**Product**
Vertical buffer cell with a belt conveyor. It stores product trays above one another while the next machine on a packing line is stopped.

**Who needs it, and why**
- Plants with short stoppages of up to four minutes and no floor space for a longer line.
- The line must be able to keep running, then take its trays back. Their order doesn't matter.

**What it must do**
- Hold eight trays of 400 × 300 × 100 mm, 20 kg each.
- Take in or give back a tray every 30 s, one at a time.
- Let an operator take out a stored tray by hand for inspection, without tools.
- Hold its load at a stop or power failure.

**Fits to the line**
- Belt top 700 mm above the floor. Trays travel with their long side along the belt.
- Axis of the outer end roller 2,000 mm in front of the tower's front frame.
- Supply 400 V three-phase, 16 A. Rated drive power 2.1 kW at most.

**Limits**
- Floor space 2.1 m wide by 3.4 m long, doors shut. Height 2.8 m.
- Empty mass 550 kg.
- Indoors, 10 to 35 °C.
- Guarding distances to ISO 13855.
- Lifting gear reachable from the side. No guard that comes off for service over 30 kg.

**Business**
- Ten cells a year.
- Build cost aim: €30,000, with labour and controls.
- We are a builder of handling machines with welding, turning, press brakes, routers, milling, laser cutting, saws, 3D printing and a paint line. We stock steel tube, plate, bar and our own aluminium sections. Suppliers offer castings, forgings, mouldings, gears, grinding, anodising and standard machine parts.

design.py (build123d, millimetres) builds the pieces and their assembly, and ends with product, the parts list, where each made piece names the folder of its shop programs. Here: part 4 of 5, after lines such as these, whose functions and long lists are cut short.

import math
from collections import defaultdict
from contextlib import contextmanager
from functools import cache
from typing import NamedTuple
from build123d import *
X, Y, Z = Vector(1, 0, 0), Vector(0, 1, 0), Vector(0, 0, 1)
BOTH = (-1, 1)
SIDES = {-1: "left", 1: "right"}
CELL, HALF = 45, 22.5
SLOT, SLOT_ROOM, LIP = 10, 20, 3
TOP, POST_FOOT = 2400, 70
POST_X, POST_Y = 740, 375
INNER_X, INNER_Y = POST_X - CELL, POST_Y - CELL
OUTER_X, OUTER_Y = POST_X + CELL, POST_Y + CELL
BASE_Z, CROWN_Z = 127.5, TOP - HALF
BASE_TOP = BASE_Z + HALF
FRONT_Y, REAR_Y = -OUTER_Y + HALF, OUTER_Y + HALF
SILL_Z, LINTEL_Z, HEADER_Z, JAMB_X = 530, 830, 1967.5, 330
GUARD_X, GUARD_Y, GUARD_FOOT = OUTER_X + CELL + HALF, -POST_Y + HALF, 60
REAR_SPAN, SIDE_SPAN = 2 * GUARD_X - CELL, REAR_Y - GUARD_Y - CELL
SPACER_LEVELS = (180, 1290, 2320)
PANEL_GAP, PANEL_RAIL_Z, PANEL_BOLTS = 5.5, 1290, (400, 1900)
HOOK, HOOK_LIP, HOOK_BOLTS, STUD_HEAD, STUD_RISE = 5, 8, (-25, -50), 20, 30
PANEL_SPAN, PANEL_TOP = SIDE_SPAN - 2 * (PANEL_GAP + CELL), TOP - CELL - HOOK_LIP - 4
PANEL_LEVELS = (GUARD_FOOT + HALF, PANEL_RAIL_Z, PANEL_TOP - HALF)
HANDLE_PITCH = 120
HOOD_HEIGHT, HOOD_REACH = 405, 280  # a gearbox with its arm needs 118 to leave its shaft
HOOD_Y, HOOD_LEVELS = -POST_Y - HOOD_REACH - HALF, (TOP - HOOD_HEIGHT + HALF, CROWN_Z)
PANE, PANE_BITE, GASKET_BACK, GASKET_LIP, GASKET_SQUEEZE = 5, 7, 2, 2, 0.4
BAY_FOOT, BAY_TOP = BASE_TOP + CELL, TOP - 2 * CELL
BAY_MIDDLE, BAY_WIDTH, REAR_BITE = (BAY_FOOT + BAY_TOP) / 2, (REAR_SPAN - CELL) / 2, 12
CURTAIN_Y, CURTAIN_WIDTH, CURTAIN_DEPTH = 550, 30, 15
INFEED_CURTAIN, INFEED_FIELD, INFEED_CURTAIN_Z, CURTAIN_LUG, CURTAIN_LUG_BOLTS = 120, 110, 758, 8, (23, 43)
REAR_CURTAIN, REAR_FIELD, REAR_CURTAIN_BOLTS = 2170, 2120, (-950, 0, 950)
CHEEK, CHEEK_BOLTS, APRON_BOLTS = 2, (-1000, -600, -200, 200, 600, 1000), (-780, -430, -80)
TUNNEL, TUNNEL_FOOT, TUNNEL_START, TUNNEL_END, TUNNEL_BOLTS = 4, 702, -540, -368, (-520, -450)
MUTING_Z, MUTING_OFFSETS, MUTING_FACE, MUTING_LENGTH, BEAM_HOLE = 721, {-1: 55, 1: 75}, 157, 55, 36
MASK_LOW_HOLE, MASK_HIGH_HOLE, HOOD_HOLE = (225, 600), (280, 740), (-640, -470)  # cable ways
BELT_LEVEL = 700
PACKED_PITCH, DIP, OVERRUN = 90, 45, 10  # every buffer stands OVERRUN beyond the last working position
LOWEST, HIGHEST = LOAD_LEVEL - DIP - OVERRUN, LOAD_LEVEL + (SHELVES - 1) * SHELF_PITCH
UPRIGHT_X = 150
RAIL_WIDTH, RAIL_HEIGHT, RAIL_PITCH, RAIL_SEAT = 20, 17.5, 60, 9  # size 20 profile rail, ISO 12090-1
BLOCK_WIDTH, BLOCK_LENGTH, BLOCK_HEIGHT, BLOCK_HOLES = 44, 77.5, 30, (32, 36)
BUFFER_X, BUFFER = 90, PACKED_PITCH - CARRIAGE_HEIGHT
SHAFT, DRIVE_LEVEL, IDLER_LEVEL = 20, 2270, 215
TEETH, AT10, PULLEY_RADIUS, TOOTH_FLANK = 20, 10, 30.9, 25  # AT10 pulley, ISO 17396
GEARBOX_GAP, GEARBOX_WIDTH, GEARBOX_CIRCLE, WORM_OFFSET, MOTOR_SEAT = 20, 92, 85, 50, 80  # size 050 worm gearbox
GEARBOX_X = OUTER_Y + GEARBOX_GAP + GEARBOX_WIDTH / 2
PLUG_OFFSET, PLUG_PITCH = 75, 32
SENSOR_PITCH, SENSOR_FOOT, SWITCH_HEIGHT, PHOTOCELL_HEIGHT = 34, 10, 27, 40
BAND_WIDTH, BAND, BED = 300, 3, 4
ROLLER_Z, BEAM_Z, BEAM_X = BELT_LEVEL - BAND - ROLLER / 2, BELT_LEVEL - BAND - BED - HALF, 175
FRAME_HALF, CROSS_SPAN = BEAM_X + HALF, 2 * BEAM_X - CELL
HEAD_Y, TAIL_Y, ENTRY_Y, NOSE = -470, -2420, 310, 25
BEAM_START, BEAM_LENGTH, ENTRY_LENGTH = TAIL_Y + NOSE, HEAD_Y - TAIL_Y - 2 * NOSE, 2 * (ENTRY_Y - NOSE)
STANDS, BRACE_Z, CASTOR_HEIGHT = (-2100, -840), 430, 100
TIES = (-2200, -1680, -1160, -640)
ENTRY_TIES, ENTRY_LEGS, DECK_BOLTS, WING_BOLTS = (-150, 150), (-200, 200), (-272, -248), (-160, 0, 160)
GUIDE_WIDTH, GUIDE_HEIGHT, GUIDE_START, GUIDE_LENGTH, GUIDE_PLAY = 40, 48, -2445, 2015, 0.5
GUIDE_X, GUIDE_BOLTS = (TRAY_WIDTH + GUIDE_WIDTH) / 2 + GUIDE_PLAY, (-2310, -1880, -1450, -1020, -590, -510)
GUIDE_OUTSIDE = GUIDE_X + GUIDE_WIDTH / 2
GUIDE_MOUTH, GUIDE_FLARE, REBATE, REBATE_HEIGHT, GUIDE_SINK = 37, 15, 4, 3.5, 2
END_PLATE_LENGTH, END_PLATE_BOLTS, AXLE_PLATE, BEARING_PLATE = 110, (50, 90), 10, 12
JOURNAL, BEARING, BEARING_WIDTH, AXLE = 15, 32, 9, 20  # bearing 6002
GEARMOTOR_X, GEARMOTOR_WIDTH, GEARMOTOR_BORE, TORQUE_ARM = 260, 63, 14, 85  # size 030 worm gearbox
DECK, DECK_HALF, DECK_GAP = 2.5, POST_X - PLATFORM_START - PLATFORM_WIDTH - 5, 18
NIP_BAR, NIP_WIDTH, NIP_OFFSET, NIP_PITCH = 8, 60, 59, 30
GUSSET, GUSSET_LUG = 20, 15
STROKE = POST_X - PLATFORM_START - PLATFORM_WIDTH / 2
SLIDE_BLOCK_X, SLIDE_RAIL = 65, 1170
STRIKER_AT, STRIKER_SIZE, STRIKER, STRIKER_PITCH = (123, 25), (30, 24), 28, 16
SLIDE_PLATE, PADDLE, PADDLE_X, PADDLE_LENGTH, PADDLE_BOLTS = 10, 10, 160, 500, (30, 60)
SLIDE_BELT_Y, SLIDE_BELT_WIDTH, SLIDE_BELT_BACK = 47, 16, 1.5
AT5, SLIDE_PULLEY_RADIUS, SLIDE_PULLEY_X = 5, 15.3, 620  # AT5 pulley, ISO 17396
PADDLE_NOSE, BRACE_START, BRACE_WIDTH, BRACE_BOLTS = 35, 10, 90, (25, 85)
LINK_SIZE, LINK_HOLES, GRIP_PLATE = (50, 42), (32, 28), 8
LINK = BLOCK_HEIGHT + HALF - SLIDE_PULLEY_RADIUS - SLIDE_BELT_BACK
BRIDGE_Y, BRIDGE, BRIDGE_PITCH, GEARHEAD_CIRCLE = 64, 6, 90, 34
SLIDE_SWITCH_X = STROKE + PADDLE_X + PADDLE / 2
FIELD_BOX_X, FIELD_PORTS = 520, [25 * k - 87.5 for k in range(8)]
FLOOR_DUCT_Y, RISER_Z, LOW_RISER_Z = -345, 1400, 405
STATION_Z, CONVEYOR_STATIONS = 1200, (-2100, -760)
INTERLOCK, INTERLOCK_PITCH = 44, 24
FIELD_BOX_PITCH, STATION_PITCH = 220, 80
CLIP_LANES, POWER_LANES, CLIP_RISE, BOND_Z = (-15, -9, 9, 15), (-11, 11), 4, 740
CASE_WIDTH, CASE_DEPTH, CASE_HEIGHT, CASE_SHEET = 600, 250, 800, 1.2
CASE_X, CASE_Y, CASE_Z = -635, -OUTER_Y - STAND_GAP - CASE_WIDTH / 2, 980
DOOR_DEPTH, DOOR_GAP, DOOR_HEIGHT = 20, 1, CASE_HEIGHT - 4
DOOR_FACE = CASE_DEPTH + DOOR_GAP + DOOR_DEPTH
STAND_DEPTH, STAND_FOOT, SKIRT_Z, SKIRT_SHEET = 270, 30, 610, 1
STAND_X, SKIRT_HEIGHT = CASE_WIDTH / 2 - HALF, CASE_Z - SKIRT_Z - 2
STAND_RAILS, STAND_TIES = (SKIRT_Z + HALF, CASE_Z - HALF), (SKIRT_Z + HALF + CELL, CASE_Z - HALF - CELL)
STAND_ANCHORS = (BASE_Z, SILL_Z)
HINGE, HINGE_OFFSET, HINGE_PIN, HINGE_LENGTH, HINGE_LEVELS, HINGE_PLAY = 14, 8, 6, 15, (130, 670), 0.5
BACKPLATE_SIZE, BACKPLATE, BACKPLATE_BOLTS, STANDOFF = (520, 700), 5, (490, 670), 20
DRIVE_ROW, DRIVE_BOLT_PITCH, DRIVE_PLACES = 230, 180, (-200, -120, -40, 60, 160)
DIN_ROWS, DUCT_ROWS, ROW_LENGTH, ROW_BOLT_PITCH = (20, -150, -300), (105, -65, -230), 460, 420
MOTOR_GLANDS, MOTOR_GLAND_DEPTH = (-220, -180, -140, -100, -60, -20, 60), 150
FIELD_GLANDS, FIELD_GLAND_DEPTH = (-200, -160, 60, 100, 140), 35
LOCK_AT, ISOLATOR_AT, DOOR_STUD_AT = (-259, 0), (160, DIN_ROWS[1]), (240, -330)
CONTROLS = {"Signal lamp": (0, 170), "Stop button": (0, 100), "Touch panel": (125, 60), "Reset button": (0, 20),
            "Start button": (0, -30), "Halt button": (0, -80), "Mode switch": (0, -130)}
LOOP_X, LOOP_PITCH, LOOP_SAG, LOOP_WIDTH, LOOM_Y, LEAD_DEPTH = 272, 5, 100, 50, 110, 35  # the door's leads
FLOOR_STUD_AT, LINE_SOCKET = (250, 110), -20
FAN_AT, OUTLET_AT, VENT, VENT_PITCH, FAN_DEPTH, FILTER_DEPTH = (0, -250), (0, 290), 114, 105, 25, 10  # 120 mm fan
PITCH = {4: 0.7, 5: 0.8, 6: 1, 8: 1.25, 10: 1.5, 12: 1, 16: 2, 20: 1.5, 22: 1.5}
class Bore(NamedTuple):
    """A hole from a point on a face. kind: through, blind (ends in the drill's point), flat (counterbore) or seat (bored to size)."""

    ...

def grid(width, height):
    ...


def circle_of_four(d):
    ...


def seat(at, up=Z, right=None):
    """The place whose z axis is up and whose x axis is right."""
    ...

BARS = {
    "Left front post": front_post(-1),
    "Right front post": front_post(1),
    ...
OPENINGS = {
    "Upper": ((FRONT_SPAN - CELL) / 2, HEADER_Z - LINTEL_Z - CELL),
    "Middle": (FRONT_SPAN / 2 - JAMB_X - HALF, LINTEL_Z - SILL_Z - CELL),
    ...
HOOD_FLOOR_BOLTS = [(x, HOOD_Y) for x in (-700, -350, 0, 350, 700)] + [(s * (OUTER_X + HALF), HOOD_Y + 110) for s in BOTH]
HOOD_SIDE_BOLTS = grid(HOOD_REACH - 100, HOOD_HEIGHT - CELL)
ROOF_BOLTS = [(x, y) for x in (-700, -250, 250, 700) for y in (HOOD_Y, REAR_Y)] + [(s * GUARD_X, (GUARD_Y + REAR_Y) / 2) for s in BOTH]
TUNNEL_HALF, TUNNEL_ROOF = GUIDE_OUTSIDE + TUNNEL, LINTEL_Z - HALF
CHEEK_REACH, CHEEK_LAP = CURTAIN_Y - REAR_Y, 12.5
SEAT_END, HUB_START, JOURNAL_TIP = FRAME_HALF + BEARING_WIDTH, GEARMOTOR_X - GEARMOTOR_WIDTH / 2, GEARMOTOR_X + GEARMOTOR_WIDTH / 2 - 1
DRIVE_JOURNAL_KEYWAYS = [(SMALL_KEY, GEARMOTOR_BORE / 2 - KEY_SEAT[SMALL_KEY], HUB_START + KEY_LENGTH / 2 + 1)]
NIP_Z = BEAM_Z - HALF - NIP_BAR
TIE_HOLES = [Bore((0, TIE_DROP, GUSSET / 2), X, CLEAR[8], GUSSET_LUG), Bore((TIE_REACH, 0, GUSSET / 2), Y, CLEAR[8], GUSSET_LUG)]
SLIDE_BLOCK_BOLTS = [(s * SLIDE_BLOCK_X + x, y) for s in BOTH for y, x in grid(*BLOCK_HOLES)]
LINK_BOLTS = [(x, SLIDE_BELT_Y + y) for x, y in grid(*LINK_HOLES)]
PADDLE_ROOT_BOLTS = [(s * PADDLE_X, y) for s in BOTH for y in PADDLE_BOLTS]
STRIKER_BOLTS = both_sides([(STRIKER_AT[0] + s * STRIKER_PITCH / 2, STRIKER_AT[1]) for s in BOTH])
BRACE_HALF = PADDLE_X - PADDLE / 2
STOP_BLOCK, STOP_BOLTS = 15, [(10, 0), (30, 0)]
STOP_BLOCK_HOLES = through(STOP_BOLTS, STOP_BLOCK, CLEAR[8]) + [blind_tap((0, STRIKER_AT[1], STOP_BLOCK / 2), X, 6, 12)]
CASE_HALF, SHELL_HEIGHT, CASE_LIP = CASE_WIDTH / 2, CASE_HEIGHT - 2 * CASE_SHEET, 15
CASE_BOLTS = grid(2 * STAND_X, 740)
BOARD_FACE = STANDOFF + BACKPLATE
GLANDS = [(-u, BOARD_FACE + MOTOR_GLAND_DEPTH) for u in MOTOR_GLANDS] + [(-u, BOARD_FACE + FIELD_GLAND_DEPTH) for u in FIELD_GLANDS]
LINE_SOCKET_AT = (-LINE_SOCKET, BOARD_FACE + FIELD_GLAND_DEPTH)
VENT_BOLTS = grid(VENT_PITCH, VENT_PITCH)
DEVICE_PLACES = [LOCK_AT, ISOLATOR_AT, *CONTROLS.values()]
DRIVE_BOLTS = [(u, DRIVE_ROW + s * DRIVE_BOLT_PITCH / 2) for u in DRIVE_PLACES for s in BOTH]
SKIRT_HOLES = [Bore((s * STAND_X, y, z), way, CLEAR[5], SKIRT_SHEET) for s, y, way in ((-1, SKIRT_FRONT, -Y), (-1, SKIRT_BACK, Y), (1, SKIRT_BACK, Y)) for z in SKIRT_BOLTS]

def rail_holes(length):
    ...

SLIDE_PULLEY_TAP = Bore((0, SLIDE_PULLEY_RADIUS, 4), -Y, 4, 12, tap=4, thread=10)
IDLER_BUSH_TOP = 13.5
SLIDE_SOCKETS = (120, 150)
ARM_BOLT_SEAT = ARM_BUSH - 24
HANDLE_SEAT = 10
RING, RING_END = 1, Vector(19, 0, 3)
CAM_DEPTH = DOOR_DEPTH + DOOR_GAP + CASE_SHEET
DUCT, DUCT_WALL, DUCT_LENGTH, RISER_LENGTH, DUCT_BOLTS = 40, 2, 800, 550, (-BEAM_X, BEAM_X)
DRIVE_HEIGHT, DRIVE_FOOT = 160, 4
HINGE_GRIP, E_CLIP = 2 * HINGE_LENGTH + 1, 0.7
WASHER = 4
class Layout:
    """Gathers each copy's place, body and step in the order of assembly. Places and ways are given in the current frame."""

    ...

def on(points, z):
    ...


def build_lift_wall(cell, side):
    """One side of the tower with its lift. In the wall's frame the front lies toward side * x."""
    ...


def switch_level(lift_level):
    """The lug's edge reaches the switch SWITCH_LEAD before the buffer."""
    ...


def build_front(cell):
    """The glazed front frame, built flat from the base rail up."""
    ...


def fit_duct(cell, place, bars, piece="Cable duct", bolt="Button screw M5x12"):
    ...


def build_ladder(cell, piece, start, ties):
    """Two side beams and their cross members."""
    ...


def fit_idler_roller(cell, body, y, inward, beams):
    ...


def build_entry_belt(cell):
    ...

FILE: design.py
def build_cross_slide(cell):
    """In the frame of the beam's rear face, whose x points to the tower's left. Gives the beam."""
    beam = cell.put("Slide beam", seat((-INNER_X, 0, -HALF), X, Z), -50 * Z)
    cell.put("Slide rail", Location(), 50 * Z)
    cell.screws("Cap screw M5x20", [(s * x, 0, RAIL_SEAT) for s in BOTH for x in rail_holes(SLIDE_RAIL)[:10:3]], Z, [beam])
    for s in BOTH:
        cell.put_all([("Ball block", seat((s * SLIDE_BLOCK_X, 0, 0), Z, -X), "cross slide")], 720 * s * X)  # grease nipples up, out of the trays' way
    cell.joint("cross slide", "slide", (0, 0, RAIL_HEIGHT), -X, range=[-STROKE, STROKE])
    buffers, stop_x = {}, STROKE + STRIKER_AT[0] + STRIKER_SIZE[0] / 2 + BUFFER
    for s in BOTH:
        with cell.group(f"{SIDES[-s]} slide stop", 50 * Z), cell.within(seat((s * stop_x, 0, (1 - s) * STOP_BLOCK / 2), s * Z, s * X)):
            cell.put("Stop block", Location(), 30 * Z)
            buffers[s] = cell.put("Buffer", seat(STOP_BLOCK_HOLES[-1].at, -X), -20 * X)
        cell.screws("Cap screw M8x25", [(s * (stop_x + x), y, STOP_BLOCK) for x, y in STOP_BOLTS], Z, [beam])
        cell.mount("Slide switch", seat((s * SLIDE_SWITCH_X, -HALF, -HALF), -Y, X), [beam])
        for x in (DECK_HALF, STROKE):  # overhang check, and tray on the platform
            cell.mount("Photocell", seat((s * x, -HALF, -HALF), -Y, X), [beam])

    cell.mount("Power clip", seat((DUCT / 2 - INNER_X, 0, 0), Z, Y), [beam], 0)
    with cell.within(seat((SLIDE_PULLEY_X, SLIDE_BELT_Y, -HALF), Y, X)):
        _, idler = cell.put_all([("Idler bush", Location()), ("Idler wheel", Location(), "slide idler")], 30 * Z)
        cell.screws("Button screw M8x50", [(0, 0, IDLER_BUSH_TOP)], Z, [beam])
        cell.joint("slide idler", "hinge", (0, 0, 0), -Z)
    with cell.within(seat((-SLIDE_PULLEY_X, BRIDGE_Y, -HALF), Y, X)):
        feet = [(s * BRIDGE_PITCH / 2, 0) for s in BOTH]
        cell.put_all([("Bridge pillar", Pos(at)) for at in on(feet, HALF - BRIDGE_Y)], 30 * Z)
        with cell.group("slide drive", 80 * Z):
            cell.put("Motor bridge", Location(), 20 * Z)
            motor = cell.put_all([("Slide motor", Pos(0, 0, BRIDGE)), ("Slide motor shaft", Pos(0, 0, BRIDGE), "slide pulley")], 50 * Z)
            cell.screws("Button screw M4x12", on(circle_of_four(GEARHEAD_CIRCLE), 0), -Z)
            with cell.within(Pos(0, 0, SLIDE_BELT_Y - BRIDGE_Y), "slide pulley"):
                pulley = cell.put("Slide pulley", Location(), -40 * Z)
                cell.screws("Set screw M4x6", [(0, 5 + 6, SLIDE_PULLEY_TAP.at[2])], Y)
        cell.screws("Cap screw M8x60", on(feet, BRIDGE), Z, [beam])
        cell.joint("slide pulley", "hinge", (0, 0, 0), -Z)
    band = cell.put("Slide belt", seat((0, SLIDE_BELT_Y, -HALF), Y, X), "wound")

    with cell.within(Pos(0, 0, BLOCK_HEIGHT), "cross slide"):
        with cell.group("fork", 50 * Z):
            cell.put("Slide plate", Location(), 20 * Z)
            for s in BOTH:
                cell.stop("cross slide", -s * STROKE, cell.put("Striker", Pos(s * STRIKER_AT[0], STRIKER_AT[1], -STRIKER), -30 * Z), buffers[s])
            cell.screws("Cap screw M6x25", on(STRIKER_BOLTS, SLIDE_PLATE), Z)
            cell.put_all([("Paddle", seat((s * PADDLE_X + PADDLE / 2, 0, SLIDE_PLATE), -X, Z)) for s in BOTH], 30 * Z)
            cell.screws("Cap screw M6x25", on(PADDLE_ROOT_BOLTS, 0), -Z)
            cell.put("Paddle brace", seat((0, PADDLE / 2, SLIDE_PLATE), -Y, X), 100 * Y)
            for s in BOTH:
                cell.screws("Cap screw M6x25", [(s * (BRACE_HALF + PADDLE), 0, SLIDE_PLATE + z) for z in BRACE_BOLTS], s * X)
        cell.screws("Cap screw M5x16", on(SLIDE_BLOCK_BOLTS, SLIDE_PLATE), Z)
        cell.put("Belt link", Pos(0, SLIDE_BELT_Y, -LINK), 60 * Y)
        grip = cell.put("Grip plate", seat((0, SLIDE_BELT_Y, -LINK - SLIDE_BELT_BACK - GRIP_PLATE), Z, Y), 60 * Y)
        cell.screws("Cap screw M5x55", on(LINK_BOLTS, SLIDE_PLATE), Z)
    cell.couple("slide pulley", "cross slide", pulley, grip, belt=band.name, ratio=360 / (TEETH * AT5))
    cell.couple("slide idler", "slide pulley", idler, pulley, belt=band.name)
    cell.drive("cross slide", *motor, rated=170, peak=340, speed=300)  # 0.32 N m x 10 x 0.85 on a pitch radius of 15.9; a full tray drags with 80 N, and with 115 N up a bevel
    return beam


def fit_rear_curtain(cell, uprights, rails):
    """Two sticks behind the open bay; cheeks and aprons close the way round their field."""
    for z, out in ((BAY_FOOT + CHEEK / 2, 1), (BAY_TOP - CHEEK / 2, -1)):
        cell.put("Curtain apron", Pos(0, REAR_Y, z - CHEEK / 2), 200 * Y)
        cell.screws("Button screw M5x12", [(x, REAR_Y, z + out * CHEEK / 2) for x in APRON_BOLTS], out * Z, rails)
    for x, inward in ((-GUARD_X - HALF, 1), (-HALF, -1)):
        with cell.within(seat((x, REAR_Y, BAY_MIDDLE), -X, Z)):
            with cell.group(f"{SIDES[-inward]} rear stick", 200 * Y):
                cell.put("Curtain cheek", Location(), 30 * Z)
                with cell.within(seat((0, CHEEK_REACH, (1 - inward) * CHEEK / 2), -inward * Z, X)):
                    cell.put("Rear curtain", Location(), 30 * Z)
                    cell.screws("Button screw M5x12", [(u, 0, -CHEEK) for u in REAR_CURTAIN_BOLTS], -Z)
            cell.screws("Button screw M5x12", [(u, 0, CHEEK) for u in CHEEK_BOLTS], Z, uprights)


def build_rear(cell):
    """The rear frame: glazed on the right, open behind a light curtain on the left. Gives its rails and corner posts."""
    base = cell.put("Rear base rail", seat((-REAR_SPAN / 2, REAR_Y, BASE_TOP), X, -Z), -50 * Z)
    mullion = cell.put("Rear mullion", Pos(0, REAR_Y, BAY_FOOT), 50 * Z)
    cell.bolt_up(base, -Z)
    top = cell.put("Rear top rail", seat((REAR_SPAN / 2, REAR_Y, TOP - CELL), -X, Z), 50 * Z)
    cell.bolt_up(top, Z)
    cell.put("Rear middle rail", seat((HALF, REAR_Y, BAY_MIDDLE), X, Z), 50 * X)
    cell.bolt_up(mullion, -X)
    for s in BOTH:
        cell.glaze("Rear", (HALF + BAY_WIDTH / 2, REAR_Y, BAY_MIDDLE + s * (HALF + OPENINGS["Rear"][1] / 2)), Y, 860 * X)
    corners = {}
    for s in BOTH:
        corners[s] = cell.put(f"{SIDES[s].title()} corner post", Pos(s * GUARD_X, REAR_Y, GUARD_FOOT), 50 * s * X)
        cell.bolt_up(corners[s], s * X)
        cell.cap(corners[s], 0)
        cell.cap(corners[s], 1)
    fit_rear_curtain(cell, [corners[-1], mullion], [base, top])
    cell.mount("Distance sensor", seat((0, OUTER_Y, BELT_LEVEL + 40), -Y, -Z), [mullion])  # stops the tray between the paddles
    cell.mount("Cable clip", seat((0, OUTER_Y, 350), -Y, Z), [mullion], 0)
    for bar, x in ((mullion, 0), (corners[1], GUARD_X)):
        cell.mount("Stop station", seat((x, REAR_Y + HALF, STATION_Z), Y, Z), [bar], STATION_PITCH)
        for z in (300, 750):
            cell.mount("Cable clip", seat((x, REAR_Y + HALF, z), Y, Z), [bar], 0)
    return [base, top], corners

def fit_side_guard(cell, side, posts, corner):
    name, out, x = SIDES[side], side * X, side * GUARD_X
    cell.put_all([("Guard spacer", seat((side * OUTER_X, GUARD_Y, z), out, Z)) for z in SPACER_LEVELS[::2]], 50 * out)
    with cell.group(f"{name} interlock set", 50 * out):
        spacer = cell.put("Guard spacer", seat((side * OUTER_X, GUARD_Y, SPACER_LEVELS[1]), out, Z), 50 * out)
        cell.mount("Interlock", seat((side * (OUTER_X + HALF), GUARD_Y + HALF, SPACER_LEVELS[1]), Y, X), [spacer], INTERLOCK_PITCH)
    for opening, low, high in zip(("Lower strip", "Upper strip"), SPACER_LEVELS, SPACER_LEVELS[1:]):
        cell.glaze(opening, (side * (OUTER_X + HALF), GUARD_Y, (low + high) / 2), -Y, 80 * out)
    with cell.group(f"{name} guard frame", 100 * out):
        post = cell.put(f"{name.title()} guard post", Pos(x, GUARD_Y, GUARD_FOOT), 50 * out)
        crown = cell.put("Guard rail", seat((x, GUARD_Y + HALF, CROWN_Z), Y, Z), 50 * Y)
        cell.bolt_up(post, -Y)
        cell.cap(post, 0)
        cell.cap(post, 1)
    cell.bolt_up(post, out, posts)

    middle = (GUARD_Y + REAR_Y) / 2
    for s, bar in zip(BOTH, (post, corner)):
        for z in PANEL_BOLTS:
            with cell.within(seat((x, middle + s * SIDE_SPAN / 2, z), -s * Y, s * X)):
                cell.put(f"{SIDES[side * s].title()} hook plate", Location(), 30 * Z)
                cell.screws("Sunk screw M5x16", [(0, y, HOOK - 0.05) for y in HOOK_BOLTS], Z, [bar])
    with cell.group(f"{name} panel", [(HOOK_LIP + 1) * Z, 100 * out]):
        for k, z in enumerate(PANEL_LEVELS):
            if k:
                cell.glaze(("Lower side", "Upper side")[k - 1], (x, middle, (PANEL_LEVELS[k - 1] + z) / 2), out, 50 * Z)
            cell.put("Panel rail", seat((x, middle - PANEL_SPAN / 2, z), Y, Z), 50 * Z)
        stiles = []
        for s in BOTH:
            y = middle + s * (PANEL_SPAN / 2 + HALF)
            stiles.append(cell.put("Panel stile", seat((x, y, GUARD_FOOT), Z, s * Y), 50 * s * Y))
            cell.bolt_up(stiles[-1], s * Y)
            for z, end in zip(PANEL_BOLTS, (0, TOP)):
                with cell.within(seat((x, y + s * HALF, z), s * Y, Z)):
                    cell.put("Panel nut", Pos(0, 0, -LIP), (end - z) * X)
                    cell.put("Panel stud", Pos(STUD_RISE, 0, 0), 30 * Z)
            cell.cap(stiles[-1], 0)
            with cell.within(seat((x + side * HALF, y, PANEL_RAIL_Z), out, Z)):
                cell.put("Handle", Location(), 30 * Z)
                cell.screws("Cap screw M8x20", [(k * HANDLE_PITCH / 2, 0, HANDLE_SEAT) for k in BOTH], Z, stiles)
        cell.mount("Interlock tag", seat((x - side * HALF, GUARD_Y + CELL + PANEL_GAP, SPACER_LEVELS[1] + INTERLOCK + 4), -out, -Z), stiles, INTERLOCK_PITCH)
    cell.bolt_up(post, -Y, stiles, nuts=False)
    cell.bolt_up(corner, Y, stiles, nuts=False)
    return crown


def build_hood(cell):
    """Gives the four arms that are bolted to the front posts, and the upper rail."""
    middle, length = sum(HOOD_LEVELS) / 2, BARS["Hood rail"].length
    lower = cell.put("Hood rail", seat((length / 2, HOOD_Y, HOOD_LEVELS[0]), -X, -Z), -50 * Z)
    cell.put_all([("Hood post", Pos(s * GUARD_X, HOOD_Y, HOOD_LEVELS[0] + HALF)) for s in BOTH], 50 * Z)
    cell.bolt_up(lower, -Z)
    cell.glaze("Hood front", (0, HOOD_Y, middle), -Y, 380 * Z)
    upper = cell.put("Hood rail", seat((-length / 2, HOOD_Y, HOOD_LEVELS[1]), X, Z), 50 * Z)
    cell.bolt_up(upper, Z)
    arms = cell.put_all([("Hood arm", seat((s * (OUTER_X + CELL), HOOD_Y + HALF, z), Y, s * X)) for s in BOTH for z in HOOD_LEVELS], 50 * Y)
    for bar in (lower, upper):
        cell.bolt_up(bar, -Y)
        cell.cap(bar, 0)
        cell.cap(bar, 1)
    cell.put("Hood floor", Pos(0, 0, HEADER_Z + HALF), -50 * Z)
    cell.screws("Button screw M5x16", on(HOOD_FLOOR_BOLTS, HEADER_Z + HALF), -Z, [lower, *arms])
    return arms, upper


def close_top(cell, crown, arms):
    """Hood sides and roof, which go on last. crown: the profiles that hold the roof."""
    for s in BOTH:
        with cell.within(seat((s * (GUARD_X + HALF), HOOD_Y + HALF + HOOD_REACH / 2, sum(HOOD_LEVELS) / 2), s * X, Y)):
            cell.put("Hood side", Location(), 30 * Z)
            cell.screws("Button screw M5x16", on(HOOD_SIDE_BOLTS, PANE), Z, arms)
    cell.put("Roof", Pos(0, 0, TOP), 200 * Z)
    cell.screws("Button screw M5x16", on(ROOF_BOLTS, TOP + PANE), Z, crown)


def build_tower(cell):
    """Front frame and slide stand on trestles until the walls close on them. Gives front bars, posts, the platforms from the top down, the profiles under the roof, and the hood's arms."""
    posts, platforms = [], {}
    with cell.group("front frame", 100 * Z):
        front = build_front(cell)
    with cell.group("cross slide set", 100 * Y), cell.within(seat((0, -INNER_Y, LINTEL_Z), Y, -X)):
        beam = build_cross_slide(cell)
    cell.bolt_up(front["lintel"], -Y, [beam])
    for s in BOTH:
        with cell.group(f"{SIDES[s]} wall", 700 * s * X):
            with cell.within(seat((s * POST_X, 0, 0), -s * X, -s * Y)):
                (rear_post, front_post), platforms[s] = build_lift_wall(cell, s)
            if s > 0:
                fit_duct(cell, seat((INNER_X, GUARD_Y, LOW_RISER_Z), -X, Z), [front_post], "Riser duct")
        cell.bolt_up(front_post, s * X, [front[s]])
        posts += [rear_post, front_post]
    fit_duct(cell, seat((-OUTER_X, FRONT_Y, RISER_Z), -X, Z), posts)
    fit_duct(cell, seat((-OUTER_X, FRONT_Y, LOW_RISER_Z), -X, Z), posts, "Riser duct")
    with cell.group("entry belt set", 900 * Y):
        build_entry_belt(cell)
    cell.bolt_up(front["base"], -Y)
    with cell.group("rear frame", 100 * Y):
        rails, corners = build_rear(cell)
    for bar in rails:
        cell.bolt_up(bar, Y, posts)
    crown = [rails[1], *(fit_side_guard(cell, s, posts, corners[s]) for s in BOTH)]
    with cell.group("hood", -300 * Y):
        arms, upper = build_hood(cell)
    for arm in arms:
        cell.bolt_up(arm, X * math.copysign(1, arm.place.position.X), posts)
    fit_duct(cell, Pos(0, FRONT_Y, HEADER_Z + HALF + PANE), [front["header"]], bolt="Button screw M5x16")
    return front, posts, platforms, [upper, *crown], arms


def fit_conveyor_drive(cell, beams):
    """The drive roller between its bearing plates, with the gearmotor on its journal."""
    axis = {s: seat((0, HEAD_Y, ROLLER_Z), s * X, -Y) for s in BOTH}
    cell.joint("conveyor", "hinge", axis[1].position, -X)
    with cell.group("drive roller set", 100 * Y), cell.within(body="conveyor"):
        tube, outers = cell.put("Drive roller", axis[1], 30 * Z), {}
        for s, piece in zip(BOTH, ("Tail journal", "Drive journal")):
            journal = cell.put(piece, axis[s], 60 * s * X)
            place = axis[s] * Pos(0, 0, FRAME_HALF)
            inner, outers[s] = cell.put_all([("Bearing inner", place), ("Bearing outer", place, "frame")], 110 * s * X)
            cell.join(journal, tube, "press")
            cell.join(inner, journal, "press")
    for s, piece in zip(BOTH, ("Bearing plate", "Torque plate")):
        outside = s * (FRAME_HALF + BEARING_PLATE)
        plate = cell.put(piece, seat((outside, HEAD_Y, ROLLER_Z), -s * X, -s * Y), 110 * s * X)
        if s > 0:
            cell.join(outers[s], plate, "press")
        cell.screws("Button screw M8x25", [(outside, HEAD_Y - x, BEAM_Z) for x in END_PLATE_BOLTS], s * X, beams)
    with cell.within(axis[1], "conveyor"):
        cell.put("Hub sleeve", Pos(0, 0, SEAT_END), 100 * Z)
        cell.put("Small key", Pos(DRIVE_JOURNAL_KEYWAYS[0][1], 0, DRIVE_JOURNAL_KEYWAYS[0][2]), 20 * X)
    with cell.within(seat((GEARMOTOR_X, HEAD_Y, ROLLER_Z), -X, -Y)):
        motor = cell.put_all([("Gearmotor", Location()), ("Gearmotor hub", Location(), "conveyor")], -110 * Z)
        cell.screws("Button screw M8x35", [(0, -TORQUE_ARM, ARM_BOLT_SEAT)], -Z)
        with cell.within(seat((0, 0, -GEARMOTOR_WIDTH / 2), -Z), "conveyor"):
            cell.put("Washer", Location(), 20 * Z)
            cell.screws("Button screw M8x20", [(0, 0, WASHER)], Z)
    cell.drive("conveyor", *motor, rated=17, peak=30, speed=420)  # 70 rpm, 0.22 m/s
    return tube


def fit_infeed_guard(cell):
    """The tunnel with the curtain at its mouth."""
    with cell.group("tunnel set", 150 * Z):
        cell.put("Tunnel", seat((0, TUNNEL_END, 0), -Y, X), 50 * Z)
        for s in BOTH:
            with cell.within(seat((s * (TUNNEL_HALF + CURTAIN_DEPTH), -CURTAIN_Y, INFEED_CURTAIN_Z), -s * X, s * Z)):
                cell.put("Infeed curtain", Location(), -30 * Z)
                cell.screws("Button screw M4x20", [(0, y, CURTAIN_DEPTH + TUNNEL) for y in CURTAIN_LUG_BOLTS], Z)
                cell.put_all([("Lock nut M4", seat((0, y, CURTAIN_DEPTH - CURTAIN_LUG), -Z)) for y in CURTAIN_LUG_BOLTS], -20 * Z)
    for s in BOTH:
        cell.screws("Button screw M5x16", [(s * TUNNEL_HALF, y, MUTING_Z) for y in TUNNEL_BOLTS], s * X)
        for k, face in zip(BOTH, (GUIDE_OUTSIDE, TUNNEL_HALF)):
            with cell.within(seat((0, k * MUTING_OFFSETS[s] - CURTAIN_Y, MUTING_Z), s * X, Y)):
                cell.put("Muting sensor", Pos(0, 0, MUTING_FACE), 60 * Z)
                cell.put("Sensor nut", Pos(0, 0, face), 40 * Z)


def build_conveyor(cell, sill):
    with cell.group("conveyor set", -300 * Y):
        beams = build_ladder(cell, "Conveyor beam", BEAM_START, TIES)
        with cell.group("conveyor stands", -50 * Z):
            cell.put("Stringer", seat((0, STANDS[0] + HALF, BRACE_Z), Y, Z), 50 * Z)
            for end, y in zip(BOTH, STANDS):
                cell.bolt_up(cell.put("Leg brace", seat((-CROSS_SPAN / 2, y, BRACE_Z), X, end * Y), 50 * end * Y), end * Y)
                for s in BOTH:
                    cell.bolt_up(cell.put("Conveyor leg", seat((s * BEAM_X, y, CASTOR_HEIGHT), Z, s * X), 50 * s * X), s * X)
                    place = seat((s * BEAM_X, y, 0), Z, -Y)
                    cell.put_all([("Castor fork", place), ("Castor wheel", place)], -30 * Z)
        for beam in beams:
            cell.bolt_up(beam, Z)
        cell.put("Conveyor bed", Pos(0, BEAM_START, BEAM_Z + HALF), 50 * Z)
        driver = fit_conveyor_drive(cell, beams)
        idler = fit_idler_roller(cell, "conveyor idler", TAIL_Y, 1, beams)
        for y, bolted in ((TAIL_Y + NIP_OFFSET, BOTH), (HEAD_Y - NIP_OFFSET, (-1,))):
            cell.put("Nip bar", Pos(0, y, NIP_Z), -50 * Z)
            cell.screws("Button screw M8x20", [(s * BEAM_X, y + k * NIP_PITCH / 2, NIP_Z) for s in BOTH for k in bolted], -Z, beams)
        band = cell.put("Conveyor belt", seat((0, (HEAD_Y + TAIL_Y) / 2, ROLLER_Z), X, Y), "wound")
        cell.couple("conveyor idler", "conveyor", idler, driver, belt=band.name)
        for s in BOTH:
            cell.put(f"{SIDES[s].title()} guide", Pos(s * GUIDE_X, GUIDE_START, BELT_LEVEL - BAND), 50 * Z)
            cell.screws("Sunk screw M6x60", [(s * BEAM_X, y, BELT_LEVEL - BAND + GUIDE_HEIGHT - GUIDE_SINK - 0.03) for y in GUIDE_BOLTS], Z, beams)
        fit_infeed_guard(cell)
        for y in CONVEYOR_STATIONS:
            cell.mount("Stop station", seat((-FRAME_HALF, y, BEAM_Z), -X, Y), beams, STATION_PITCH)
        for y in (-1800, -1400, -1000):
            cell.mount("Cable clip", seat((-FRAME_HALF, y, BEAM_Z), -X, Y), beams, 0)
    for s in BOTH:
        with cell.within(seat((s * BEAM_X - GUSSET / 2, -OUTER_Y, NIP_Z), X, -Y)):
            cell.put("Tie gusset", Location(), 60 * Y)
            for hole, piece, bars in zip(TIE_HOLES, ("Button screw M8x25", "Button screw M8x35"), ([sill], beams)):
                cell.screws(piece, [Vector(hole.at) + hole.along * GUSSET_LUG], hole.along, bars)


CASE = seat((CASE_X, CASE_Y, CASE_Z), Z, Y)
BOARD = seat((0, BOARD_FACE, CASE_HEIGHT / 2), Y, -X)  # the backplate's face, in the cabinet
DOOR = seat((0, DOOR_FACE, CASE_HEIGHT / 2), -Y, X)
INLET = seat((-180, STAND_DEPTH - CELL, STAND_RAILS[0] - CASE_Z), -Y, X)
HINGE_AT = (CASE_HALF + HINGE_OFFSET, CASE_DEPTH + DOOR_GAP / 2)
# Undersides of the leaves. The door's lie between the fixed ones, so that it can't be lifted off
FIXED_LEAVES, DOOR_LEAVES = (HINGE_LEVELS[0] - HINGE_LENGTH, HINGE_LEVELS[1]), (HINGE_LEVELS[0], HINGE_LEVELS[1] - HINGE_PLAY - HINGE_LENGTH)
DIN_DEVICES = [  # for each rail, from the hinge side on
    [("Power supply", -180), ("Controller", -40), ("Safety relay", 100), ("Drum card", 180)],
    [("Isolator", -ISOLATOR_AT[0]), ("Breakers", -40), ("Contactor", 80), ("Contactor", 140), ("Power supply", 198)],
    [("Terminals", 0)],
]


def build_stand(cell):
    """In the cabinet's frame, brought down to the floor. Gives the two tall posts."""
    rows = (("Stand post", -HALF, -Y), ("Stand leg", STAND_DEPTH - HALF, Y))
    rails = cell.put_all([("Stand rail", seat((HALF - STAND_X, y, z), X, Z)) for _, y, _ in rows for z in STAND_RAILS], 50 * Z)
    with cell.within(Pos(0, 0, CASE_Z) * INLET):
        cell.put("Mains inlet", Location(), 30 * Z)
        cell.screws("Cap screw M5x20", [(s * 46, 0, 10) for s in BOTH], Z, rails)
    uprights = []
    for s, end in zip(BOTH, ("outer", "inner")):
        with cell.group(f"{end} stand end", 50 * s * X):
            cell.put_all([("Stand tie", seat((s * STAND_X, 0, z), Y, Z)) for z in STAND_TIES], 50 * Z)
            for piece, y, out in rows:
                uprights.append(cell.put(piece, Pos(s * STAND_X, y, STAND_FOOT), 50 * out))
                cell.bolt_up(uprights[-1], out)
                with cell.group(f"foot of {uprights[-1].name}", -30 * Z):
                    cell.put("Stand foot", Pos(s * STAND_X, y, 0), -20 * Z)
                    cell.put("Nut M8", seat((s * STAND_X, y, STAND_FOOT), -Z), 40 * Z)
        for upright in uprights[-2:]:
            cell.bolt_up(upright, s * X)
        cell.cap(uprights[-2])
    with cell.within(Pos(0, 0, SKIRT_Z)):
        cell.put("Skirt", Location(), -650 * X)
        for _, _, out in rows:
            cell.screws("Button screw M5x12", [hole.at for hole in SKIRT_HOLES if hole.along == -out], out, uprights)
    return uprights[::2]


def build_backplate(cell):
    cell.put("Backplate", Pos(0, 0, -BACKPLATE), 20 * Z)
    for v, devices in zip(DIN_ROWS, DIN_DEVICES):
        din_rail = cell.put("Din rail", Pos(0, v, 0), 20 * Z)
        cell.screws("Button screw M4x8", [(s * ROW_BOLT_PITCH / 2, v, 1) for s in BOTH], Z)
        for piece, u in devices:
            cell.join(cell.put(piece, Pos(u, v, 0), 130 * Z), din_rail, "snap")
    for v in DUCT_ROWS:
        cell.put("Wiring duct", Pos(0, v, 0), 130 * Z)
        cell.screws("Button screw M4x8", [(s * ROW_BOLT_PITCH / 2, v, DUCT_WALL) for s in BOTH], Z)
    units = ("Lift drive", "Lift drive", "Slide drive", "Inverter", "Brake resistor")
    cell.put_all([(piece, Pos(u, DRIVE_ROW, 0)) for piece, u in zip(units, DRIVE_PLACES)], 130 * Z)
    cell.screws("Button screw M4x10", on(DRIVE_BOLTS, DRIVE_FOOT), Z)


def ring_place(at, k, way):
    return seat((*at, CASE_SHEET + k * RING), Z, way)


def fit_earth_stud(cell, at, sheet, ways):
    """A clinched stud on masked sheet, with a ring terminal for each of the ways that a wire leaves."""
    cell.join(cell.put("Earth stud", Pos(*at, 0), -30 * Z), sheet, "press")
    for k, way in enumerate(ways):
        cell.put("Ring terminal", ring_place(at, k, way), 30 * Z)
    cell.put("Nut M6", ring_place(at, len(ways), X), 30 * Z)


def build_door(cell):
    """In the door's frame: z points into the cabinet. Gives its hinge leaves."""
    door = cell.put("Cabinet door", Location(), 20 * Z)
    with cell.within(DOOR.inverse()):
        knuckles = cell.put_all([("Hinge leaf", seat((*HINGE_AT, z + HINGE_LENGTH), -Z, Y)) for z in DOOR_LEAVES], 30 * X)
    for knuckle in knuckles:
        cell.join(knuckle, door, "weld")  # TIG
    fit_earth_stud(cell, DOOR_STUD_AT, door, [Y])
    cell.join(cell.put("Door seal", Pos(0, 0, CASE_SHEET), 40 * Z), door, "glue")
    cell.put("Fan", Pos(*FAN_AT, CASE_SHEET), 40 * Z)  # 30 m3/h keep 200 W of losses within 12 K
    for at, inside, piece in ((FAN_AT, FAN_DEPTH, "Button screw M4x45"), (OUTLET_AT, 0, "Button screw M4x20")):
        with cell.within(Pos(*at)):
            cell.put("Filter grille", seat((0, 0, 0), -Z, X), -30 * Z)
            cell.screws(piece, on(VENT_BOLTS, -FILTER_DEPTH), -Z)
            cell.put_all([("Lock nut M4", Pos(spot)) for spot in on(VENT_BOLTS, CASE_SHEET + inside)], 20 * Z)
    lock = seat((*LOCK_AT, 0), -Z, X)
    cell.put_all([("Lock body", lock), ("Lock barrel", lock, "cabinet lock")], -50 * Z)
    cell.put_all([(piece, seat((*at, 0), -Z, -X)) for piece, at in (*CONTROLS.items(), ("Isolator handle", ISOLATOR_AT))], -50 * Z)
    cell.put_all([("Bezel nut", Pos(*at, CASE_SHEET)) for at in DEVICE_PLACES], 50 * Z)
    with cell.within(lock, "cabinet lock"):
        cell.put("Lock cam", Location(), -20 * Z)
        cell.screws("Button screw M5x12", [(0, 0, -CAM_DEPTH - 3)], -Z)
        cell.joint("cabinet lock", "hinge", (0, 0, 0), Z, on="cabinet door", holds_by=["Lock barrel-1", "Lock body-1"])
    return knuckles


def build_cabinet(cell):
    """Gives the stand's post next to the tower."""
    with cell.within(Pos(0, 0, -CASE_Z)):
        posts = build_stand(cell)
    with cell.group("cabinet body", 300 * Y):
        shell = cell.put("Cabinet shell", Pos(0, 0, CASE_SHEET), 20 * Z)
        floor = cell.put("Cabinet floor", Location(), -20 * Z)
        roof = cell.put("Cabinet roof", seat((0, 0, CASE_HEIGHT), -Z, -X), 20 * Z)
        knuckles = cell.put_all([("Hinge leaf", seat((*HINGE_AT, z), Z, -Y)) for z in FIXED_LEAVES], 30 * X)
        for other in (floor, roof, *knuckles):
            cell.join(other, shell, "weld")  # TIG, all along the seam and over the corner notches
        for s in BOTH:
            rim = cell.put("Cabinet rim", seat((0, CASE_DEPTH, CASE_HEIGHT / 2), Y, s * X), 30 * Y)
            for other in (shell, floor, roof):
                cell.join(rim, other, "weld")
        for standoff in cell.put_all([("Standoff", seat((x, 0, CASE_HEIGHT / 2 + z), Y)) for x, z in grid(*BACKPLATE_BOLTS)], -30 * Y):
            cell.join(standoff, shell, "press")
        fit_earth_stud(cell, FLOOR_STUD_AT, floor, [-X, Y])
    cell.screws("Button screw M8x12", [(x, CASE_SHEET, CASE_HEIGHT / 2 + z) for x, z in CASE_BOLTS], Y, posts)
    cell.put_all([("Gland", seat(at, -Z)) for at in on(GLANDS, 0)], -30 * Z)
    cell.put("Line socket", seat((*LINE_SOCKET_AT, 0), -Z), -30 * Z)
    cell.put_all([("Gland nut", Pos(at)) for at in on([*GLANDS, LINE_SOCKET_AT], CASE_SHEET)], 30 * Z)
    with cell.within(BOARD):
        with cell.group("backplate set", 300 * Z):
            build_backplate(cell)
        cell.screws("Button screw M6x12", on(grid(*BACKPLATE_BOLTS), 0), Z)
    cell.joint("cabinet door", "hinge", (*HINGE_AT, HINGE_LEVELS[0]), -Z, range=[0, 144.5], after={"cabinet lock": 90})  # it meets a handle of the side panel
    swing = {"at": cell.point((CASE_LIP - CASE_HALF, CASE_DEPTH - CASE_SHEET, 0)), "axis": cell.way(Z), "angle": 1.5}  # the cam is hooked behind the lip first
    with cell.group("door set", [9.5 * X, 100 * Y], turn=swing), cell.within(DOOR, "cabinet door"):
        door_knuckles = build_door(cell)
    for z, knuckle, body in zip(HINGE_LEVELS, (door_knuckles[0], knuckles[1]), ("cabinet door", "frame")):
        with cell.within(Pos(*HINGE_AT, z + HINGE_LENGTH), body):
            pin = cell.put("Hinge pin", Location(), 70 * Z)
            cell.join(pin, knuckle, "rests")
            cell.join(cell.put("Hinge clip", seat((0, 0, -HINGE_GRIP - E_CLIP), Z, -X), 20 * X), pin, "clamp")
    return posts[1]


# ---------------------------------------------------------------- cables

POWER, SIGNAL, EARTH = "dark grey rubber", "grey rubber", "#9ab520 rubber"


def lay(cell, d, finish, *corners, bodies=()):
    """A cable along straight runs, bent at four diameters' radius. bodies: those of its first corners, if not the frame."""
    corners, bodies = [Vector(c) for c in corners], [*bodies] + ["frame"] * len(corners)
    ways = [(b - a).normalized() for a, b in zip(corners, corners[1:])]
    points = [(bodies[0], corners[0], ways[0])]
    for body, corner, before, after in zip(bodies[1:], corners[1:], ways, ways[1:]):
        reach = 4 * d * max(math.tan(math.radians(before.get_angle(after)) / 2), 0.3)
        points += [(body, corner - before * reach, before), (body, corner + after * reach, after)]
    points.append(("frame", corners[-1], ways[-1]))
    cell.cables.append({"d": d, "finish": finish, "through": [[body, cell.point(at), cell.way(way)] for body, at, way in points]})


def from_cabinet(u, v, w, level):
    """From a terminal on the backplate straight down through its gland, to this height."""
    start = (CASE * BOARD * Pos(u, v, w)).position
    return [start, (start.X, start.Y, level)]


def lay_lift_cables(cell):
    """Power with brake, and encoder: up the front left post, through the hood's floor, and across inside the hood."""
    glands, across = iter(MOTOR_GLANDS), HEADER_Z + HALF + PANE + DUCT / 2
    for side in BOTH:
        for lane, d, finish in ((1, 9, POWER), (-1, 6, SIGNAL)):
            x, y, level = -OUTER_X - DUCT / 2 + 8 * lane, FRONT_Y + 9 * side, 848 - 14 * side + 7 * lane
            plug = (side * (POST_X - HALF - WORM_OFFSET - PLUG_OFFSET), -GEARBOX_X + lane * PLUG_PITCH / 2)
            hole, under = (HOOD_HOLE[0] + 5 * side, HOOD_HOLE[1] + 5 * lane), 1910 - 6 * side
            hood = [(*hole, across + 25), *((k * 480, FRONT_Y + 9 * lane, across) for k in BOTH)] if side > 0 else [(*hole, across + 40)]
            lay(cell, d, finish, *from_cabinet(next(glands), DRIVE_ROW - DRIVE_HEIGHT / 2, MOTOR_GLAND_DEPTH, level), (x, y, level), (x, y, 1840), (x, hole[1], under),
                (*hole, under), *hood, (*plug, 2130), (*plug, DRIVE_LEVEL + MOTOR_SEAT))


def port(side, k, up):
    """Socket k of a field box, counted outward, on its upper or lower face."""
    return Vector(side * (FIELD_BOX_X + FIELD_PORTS[k]), FRONT_Y + HALF + 15, SILL_Z + 28 * up)


def lay_floor_cables(cell):
    """Down the front left post, and under the frame to the slide, both belts and the field boxes. The ties that bundle them are left off"""
    def down(k, u, v, w, z):
        level, x, y, turn = 790 - 14 * k, -OUTER_X - 31 + 11 * (k // 2), FRONT_Y + (8 if z == high else -8), -282 - 14 * (k // 2)
        return [*from_cabinet(u, v, w, level), (x, -480, level), (x, y, level), (x, y, z), (x, turn, z), (-680, turn, z)]

    def duct(lane, z):
        return [(k * (DUCT_LENGTH / 2 + 15), FLOOR_DUCT_Y + 11 * lane, z) for k in BOTH]

    def up_the_leg(lane, z, top):
        x, y = FRAME_HALF + CLIP_RISE, ENTRY_LEGS[0] + lane
        return [duct(0, z)[0], (DUCT_LENGTH / 2 + 45, FLOOR_DUCT_Y, z), (DUCT_LENGTH / 2 + 45, y, z - 12), (x, y, z - 12), (x, y, top), (x, -265, top)]

    drives, terminals, low, high = DRIVE_ROW - DRIVE_HEIGHT / 2, DIN_ROWS[2] - 25, 77, 90
    for k, (z, socket) in enumerate(zip((high, low), SLIDE_SOCKETS)):
        x, behind, level = INNER_X - DUCT / 2 + POWER_LANES[k], CLIP_RISE - INNER_Y, LINTEL_Z + BRIDGE_Y + BRIDGE + socket
        lay(cell, 6, (POWER, SIGNAL)[k], *down(k, MOTOR_GLANDS[4 + k], drives, MOTOR_GLAND_DEPTH, z), *duct(1, z), (x, GUARD_Y, z), (x, GUARD_Y, 710),
            (x, behind, 770), (x, behind, 930), (675 + 8 * k, GUARD_Y, 975), (675 + 8 * k, GUARD_Y, level), (SLIDE_PULLEY_X + 27, GUARD_Y, level))
    x, z = MASK_LOW_HOLE
    lay(cell, 7, POWER, *down(2, MOTOR_GLANDS[6], drives, MOTOR_GLAND_DEPTH, low), *up_the_leg(POWER_LANES[0], low, z),
        (x, -340, z), (x, FRONT_Y, z), (GEARMOTOR_X, -450, 578), (GEARMOTOR_X, HEAD_Y - 80, 578))
    lay(cell, 6, POWER, *down(3, FIELD_GLANDS[4], terminals, FIELD_GLAND_DEPTH, high), *up_the_leg(POWER_LANES[1], high, 618),
        (BEAM_X, -ENTRY_Y, 618), (BEAM_X, -ENTRY_Y, ROLLER_Z - AXLE / 2))
    for k, u, z, socket, between in ((4, FIELD_GLANDS[3], high, port(1, 7, -1), duct(-1, high)), (5, FIELD_GLANDS[2], low, port(-1, 7, -1), [])):
        lay(cell, 8, SIGNAL, *down(k, u, terminals, FIELD_GLAND_DEPTH, z), *between, (socket.X, socket.Y, z), socket)


def lay_sensor_cables(cell):
    under, bight = BASE_Z - HALF - CLIP_RISE, BASE_Z - HALF - 16

    def from_below(side, k, lane, across, *corners):
        """Down to under the last corner, forward in the clips beneath a beam, and across to its socket."""
        socket, (x, y, _) = port(side, k, -1), corners[-1]
        lay(cell, 4, SIGNAL, *corners[:-1], (x, y, bight), (lane, y, bight), (lane, y - 45, under), (lane, across, under),
            (socket.X, across, under), (socket.X, socket.Y, under), socket)

    def from_above(side, k, level, *corners):
        socket, (x, y, _) = port(side, k, 1), corners[-1]
        lay(cell, 4, SIGNAL, *corners[:-1], (x, y, level), (socket.X, socket.Y, level), socket)

    def beam_lane(side, k):
        return side * (POST_X - HALF + CLIP_LANES[k]), -250 - 8 * k

    for s in BOTH:
        for k, level in enumerate((switch_level(LOWEST), switch_level(HIGHEST + OVERRUN))):
            y, loop, clip = s * (UPRIGHT_X - CELL - 10), s * (OUTER_X + 21), (s * (OUTER_X + CLIP_RISE), s * (UPRIGHT_X - HALF + CLIP_LANES[k]), level - 110)
            from_below(s, 2 + k, *beam_lane(s, 2 + k), (s * (POST_X + HALF + 24), y, level), (loop, y, level), (loop, y, level - 50), clip, clip)
        x, y, socket, z = s * (OUTER_X + HALF), 10 - INNER_Y, port(s, 4, -1), under - 5
        plug, clip = SPACER_LEVELS[1] - INTERLOCK / 2 - 6, (s * (POST_X + HALF + CLIP_LANES[3]), CLIP_RISE - INNER_Y)
        lay(cell, 4, SIGNAL, (x, y, plug), (x, y, plug - 40), (*clip, plug - 100), (*clip, 390), (x, -230, 300), (x, -230, z), (socket.X, -230, z), (socket.X, socket.Y, z), socket)
        for k, (x, level) in enumerate(((DECK_HALF, 700), (STROKE, 725), (SLIDE_SWITCH_X, 700))):
            socket = (s * x, -INNER_Y - HALF - 8, LINTEL_Z - HALF - PHOTOCELL_HEIGHT - 6)
            from_above(s, 4 + k, level, socket, socket)
        x, z = s * MASK_HIGH_HOLE[0], MASK_HIGH_HOLE[1]
        for k in BOTH:  # muting sensors
            y, lane = k * MUTING_OFFSETS[s] - CURTAIN_Y, x - 4 * s * k
            inside = (lane, -350, z - 2)
            from_above(s, 2 - k, 640 - 15 * k, (s * (MUTING_FACE + MUTING_LENGTH + 6), y, MUTING_Z), (lane, y, MUTING_Z), (lane, -OUTER_Y, z - 2), inside, inside)
        stick, inside = s * (TUNNEL_HALF + CURTAIN_DEPTH / 2), (x, -345, z + 4)
        from_above(s, 2, 640, (stick, CURTAIN_WIDTH / 2 - CURTAIN_Y, 790), (stick, -500, 790), (x, -OUTER_Y - 10, z + 4), inside, inside)

    foot, behind = BAY_MIDDLE - REAR_CURTAIN / 2, REAR_Y + HALF + CLIP_RISE
    x = CURTAIN_DEPTH / 2 - GUARD_X - HALF
    from_below(-1, 1, *beam_lane(-1, 1), (x, CURTAIN_Y, foot), (x, CURTAIN_Y, bight), (-810, 500, bight), (-810, 310, bight))
    x = -HALF - CHEEK - CURTAIN_DEPTH / 2
    from_below(1, 1, BEAM_X + CLIP_LANES[0], -258, (x, CURTAIN_Y, foot), (x, CURTAIN_Y, bight), (x, 310, bight))
    clip = (CLIP_LANES[2], OUTER_Y - CLIP_RISE, BELT_LEVEL - 90)
    from_below(1, 0, BEAM_X + CLIP_LANES[1], -266, (0, OUTER_Y - 5, BELT_LEVEL + 10), (0, OUTER_Y - 5, BELT_LEVEL - 30), clip, clip)

    # Stop stations: on the rear mullion, on the right corner post, and the two on the conveyor in series
    start = (CLIP_LANES[2], behind, STATION_Z - 50)
    from_below(1, 5, BEAM_X + CLIP_LANES[2], -242, start, start)
    x = GUARD_X - CLIP_LANES[3]
    from_below(1, 6, *beam_lane(1, 0), (x, behind, STATION_Z - 50), (x, behind, 200), (810, behind, 170), (810, behind, bight), (810, 310, bight))
    (far, near), (x, z) = CONVEYOR_STATIONS, MASK_LOW_HOLE
    lay(cell, 4, SIGNAL, *((-FRAME_HALF - CLIP_RISE, y, BEAM_Z + CLIP_LANES[2]) for y in (far + 50, near - 50)))
    from_above(-1, 0, z, (-x, near + 50, BEAM_Z), (-x, near + 100, BEAM_Z), (-x, near + 180, z), (-x, -350, z))


def wire_backplate(cell):
    """Wires between the upper (1) and lower (-1) terminals of the rows, through the wiring ducts."""
    rows = list(zip((DRIVE_ROW, *DIN_ROWS), (DRIVE_HEIGHT, 100, 90, 50)))

    def wire(d, finish, w, *ends):
        (u0, v0, duct0), (u1, v1, duct1) = [(u, rows[row][0] + face * rows[row][1] / 2, DUCT_ROWS[row - (face > 0)]) for row, face, u in ends]
        margin = math.copysign(ROW_LENGTH / 2 + 22, u0)
        middle = [] if (u0, duct0) == (u1, duct1) else [(u0, duct0), *([(margin, duct0), (margin, duct1)] if duct0 != duct1 else []), (u1, duct1)]
        lay(cell, d, finish, *on([(u0, v0), *middle, (u1, v1)], w))

    wire(4, POWER, 20, (3, 1, -160), (2, -1, -160))  # mains terminals to isolator
    wire(4, POWER, 20, (2, 1, -160), (2, 1, -100))  # isolator to breakers
    wire(4, POWER, 20, (2, -1, 20), (2, -1, 80))  # breakers to the first contactor
    wire(4, POWER, 20, (2, 1, 80), (2, 1, 140))  # and on to the second
    wire(4, POWER, 30, (2, -1, -100), (1, -1, -180))  # breaker to the 24 V supply
    for k, u in enumerate(DRIVE_PLACES[:4]):
        wire(4, POWER, 38 + 5 * k, (2, -1, 140), (0, -1, u))  # contactors to each drive
        wire(3, SIGNAL, 16 + 4 * k, (1, 1, (-120, -60, 0, 20)[k]), (0, -1, u + (20 if k == 3 else -20)))  # drive bus
        wire(3, SIGNAL, 16 + 4 * k, (1, 1, 100), (0, -1, u + (-20 if k == 3 else 20)))  # safe torque off
    wire(4, POWER, 33, (0, -1, DRIVE_PLACES[4]), (0, -1, DRIVE_PLACES[1]))  # braking resistor
    wire(4, POWER, 28, (0, -1, DRIVE_PLACES[1]), (0, -1, DRIVE_PLACES[0]))  # on the shared DC link
    for k, u in enumerate((-100, 80)):
        wire(3, POWER, 42 + 4 * k, (1, 1, -180), (1, 1, u))  # 24 V to controller and safety relay
    wire(4, POWER, 28, (2, -1, 160), (2, -1, 200))  # contactors to the drum motor's supply
    wire(4, POWER, 20, (2, 1, 180), (1, -1, 180))  # and its 24 V to the drum card
    wire(3, SIGNAL, 50, (1, 1, 120), (1, 1, 180))  # the drum card's safe torque off
    wire(3, SIGNAL, 20, (1, -1, 80), (1, -1, 40))  # safety relay to controller: stop, muting and reset states
    for k, u in enumerate((60, 160)):
        wire(3, SIGNAL, 30 + 4 * k, (1, -1, 100), (2, 1, u))  # contactor coils
    wire(3, SIGNAL, 42, (1, -1, 20), (1, -1, 180))  # controller to drum card
    wire(4, POWER, 44, (1, -1, -200), (3, 1, -100))  # 24 V to the fused terminals
    for k, u in enumerate(DRIVE_PLACES[:2]):
        wire(3, POWER, 20 + 4 * k, (3, 1, -80), (0, -1, u + 20))  # and on to the brake outputs
    wire(4, SIGNAL, 38, (1, -1, -60), (3, 1, 60))  # inputs
    wire(4, SIGNAL, 26, (1, -1, 120), (3, 1, 100))  # stop circuit
    wire(4, POWER, 32, (1, -1, 200), (3, 1, 140))  # drum motor

def wire_cabinet(cell):
    """In the cabinet's frame: mains, earth bonds, and the loops to the door."""
    w, row, door = BOARD_FACE + FIELD_GLAND_DEPTH, CASE_HEIGHT / 2 + DIN_ROWS[2], "cabinet door"
    inlet, bond, mains = (INLET * Pos(0, 22, 45)).position, -FIELD_GLANDS[0], -FIELD_GLANDS[1]
    lay(cell, 10, POWER, inlet, inlet + 50 * Z, (mains, w, -110), (mains, w, row - 25))
    clamp = (CASE.inverse() * Pos(HALF - POST_X, -OUTER_Y - 5, BOND_Z + 12)).position
    lay(cell, 6, EARTH, (bond, w, row - 25), (bond, w, -170), (clamp.X, clamp.Y, -170), clamp)
    lower, upper = ((ring_place(FLOOR_STUD_AT, k, way) * Pos(RING_END)).position for k, way in enumerate((-X, Y)))
    lay(cell, 3, EARTH, lower, (120, lower.Y, lower.Z), (120, w, 40), (120, w, row - 25))
    stud = (DOOR * ring_place(DOOR_STUD_AT, 0, Y) * Pos(RING_END)).position
    lay(cell, 3, EARTH, stud, stud + 50 * Z, (upper.X, 210, 190), (upper.X, 160, 100), (upper.X, 160, upper.Z), upper, bodies=[door] * 2)

    def over_the_hinge(k, d, finish, *corners):
        """Lead k hangs in a loop beside the hinge, which pays out as the door opens. The ties at both ends of the loop are left off"""
        x, y, top, z = LOOP_X - k * LOOP_PITCH, DOOR_FACE - LEAD_DEPTH, corners[-1].Z, row + (k - 4) * LOOP_PITCH
        loop = [(x, y, top), (x, y, top - LOOP_SAG), (x, y - LOOP_WIDTH, top - LOOP_SAG), (x, y - LOOP_WIDTH, top)]
        lay(cell, d, finish, *corners, *loop, (x, LOOM_Y, top), (x, LOOM_Y, z), (x, w, z), (200, w, z), bodies=[door] * (len(corners) + 1))

    for k, (s, finish) in enumerate(zip(BOTH, ("#2255aa rubber", "#c0281e rubber")), len(CONTROLS)):  # 0 V and 24 V
        fan = (DOOR * Pos(FAN_AT[0] + 60, FAN_AT[1] - 1.5 * s, FAN_DEPTH - 5)).position
        turn = fan + (130 + 1.5 * s) * X
        over_the_hinge(k, 2, finish, fan, turn, turn + 70 * Z)
    for k, at in enumerate(CONTROLS.values()):
        over_the_hinge(k, 4, SIGNAL, (DOOR * Pos(*at, LEAD_DEPTH)).position + 9 * X)
    lay(cell, 6, SIGNAL, (*LINE_SOCKET_AT, 12), (*LINE_SOCKET_AT, row - 25))
    with cell.within(BOARD):
        wire_backplate(cell)


def lay_cables(cell):
    lay_lift_cables(cell)
    lay_floor_cables(cell)
    lay_sensor_cables(cell)
    with cell.within(CASE):
        wire_cabinet(cell)


def build_cell():
    cell = Layout()
    front, posts, platforms, crown, arms = build_tower(cell)
    build_conveyor(cell, front["sill"])
    cell.mount("Earth terminal", seat((HALF - POST_X, -OUTER_Y, BOND_Z), -Y, Z), posts, 0)
    with cell.group("cabinet set", [-30 * X, -30 * Y, -400 * X]), cell.within(CASE):  # round the earth terminal
        post = build_cabinet(cell)
    cell.put_all([("Panel spacer", seat((CASE_X + HALF, -OUTER_Y, z), -Y)) for z in STAND_ANCHORS], 60 * X)
    cell.bolt_up(post, -Y, [front["base"], front["sill"]])
    close_top(cell, crown, arms)
    lay_cables(cell)
    return cell, platforms


# ---------------------------------------------------------------- parts list


def made(material, finish, *names):
    return {name: {"folder": name.lower().replace(" ", "_"), "material": material, "finish": finish} for name in names}


def bought(what, finish, material, grams, threads=()):
    return {"bought": what, "finish": finish, "material": material, "grams": grams, **({"threads": list(threads)} if threads else {})}


def male(m, z0, z1):
    return [{"male": True, "d": m, "pitch": PITCH[m], "from": [0, 0, z0], "to": [0, 0, z1]}]


def female(*holes):
    return [{"male": False, "d": h.tap, "pitch": PITCH[h.tap], "from": list(h.at), "to": list(Vector(h.at) + h.along * h.thread)} for h in holes]


def nut_thread(m, along, height):
    return female(Bore((0, 0, 0), along, m, height, tap=m, thread=height))


SCREW_STANDARDS = {"Cap": "ISO4762", "Button": "ISO7380", "Sunk": "ISO10642", "Set": "ISO4026"}
ALUMINIUM, STEEL, HOUSING = "aluminium 6061-T6", "steel C45", "PBT-GF30"
FLANGE_BEARING = "flange bearing unit UCFL204, 20 bore, sealed"
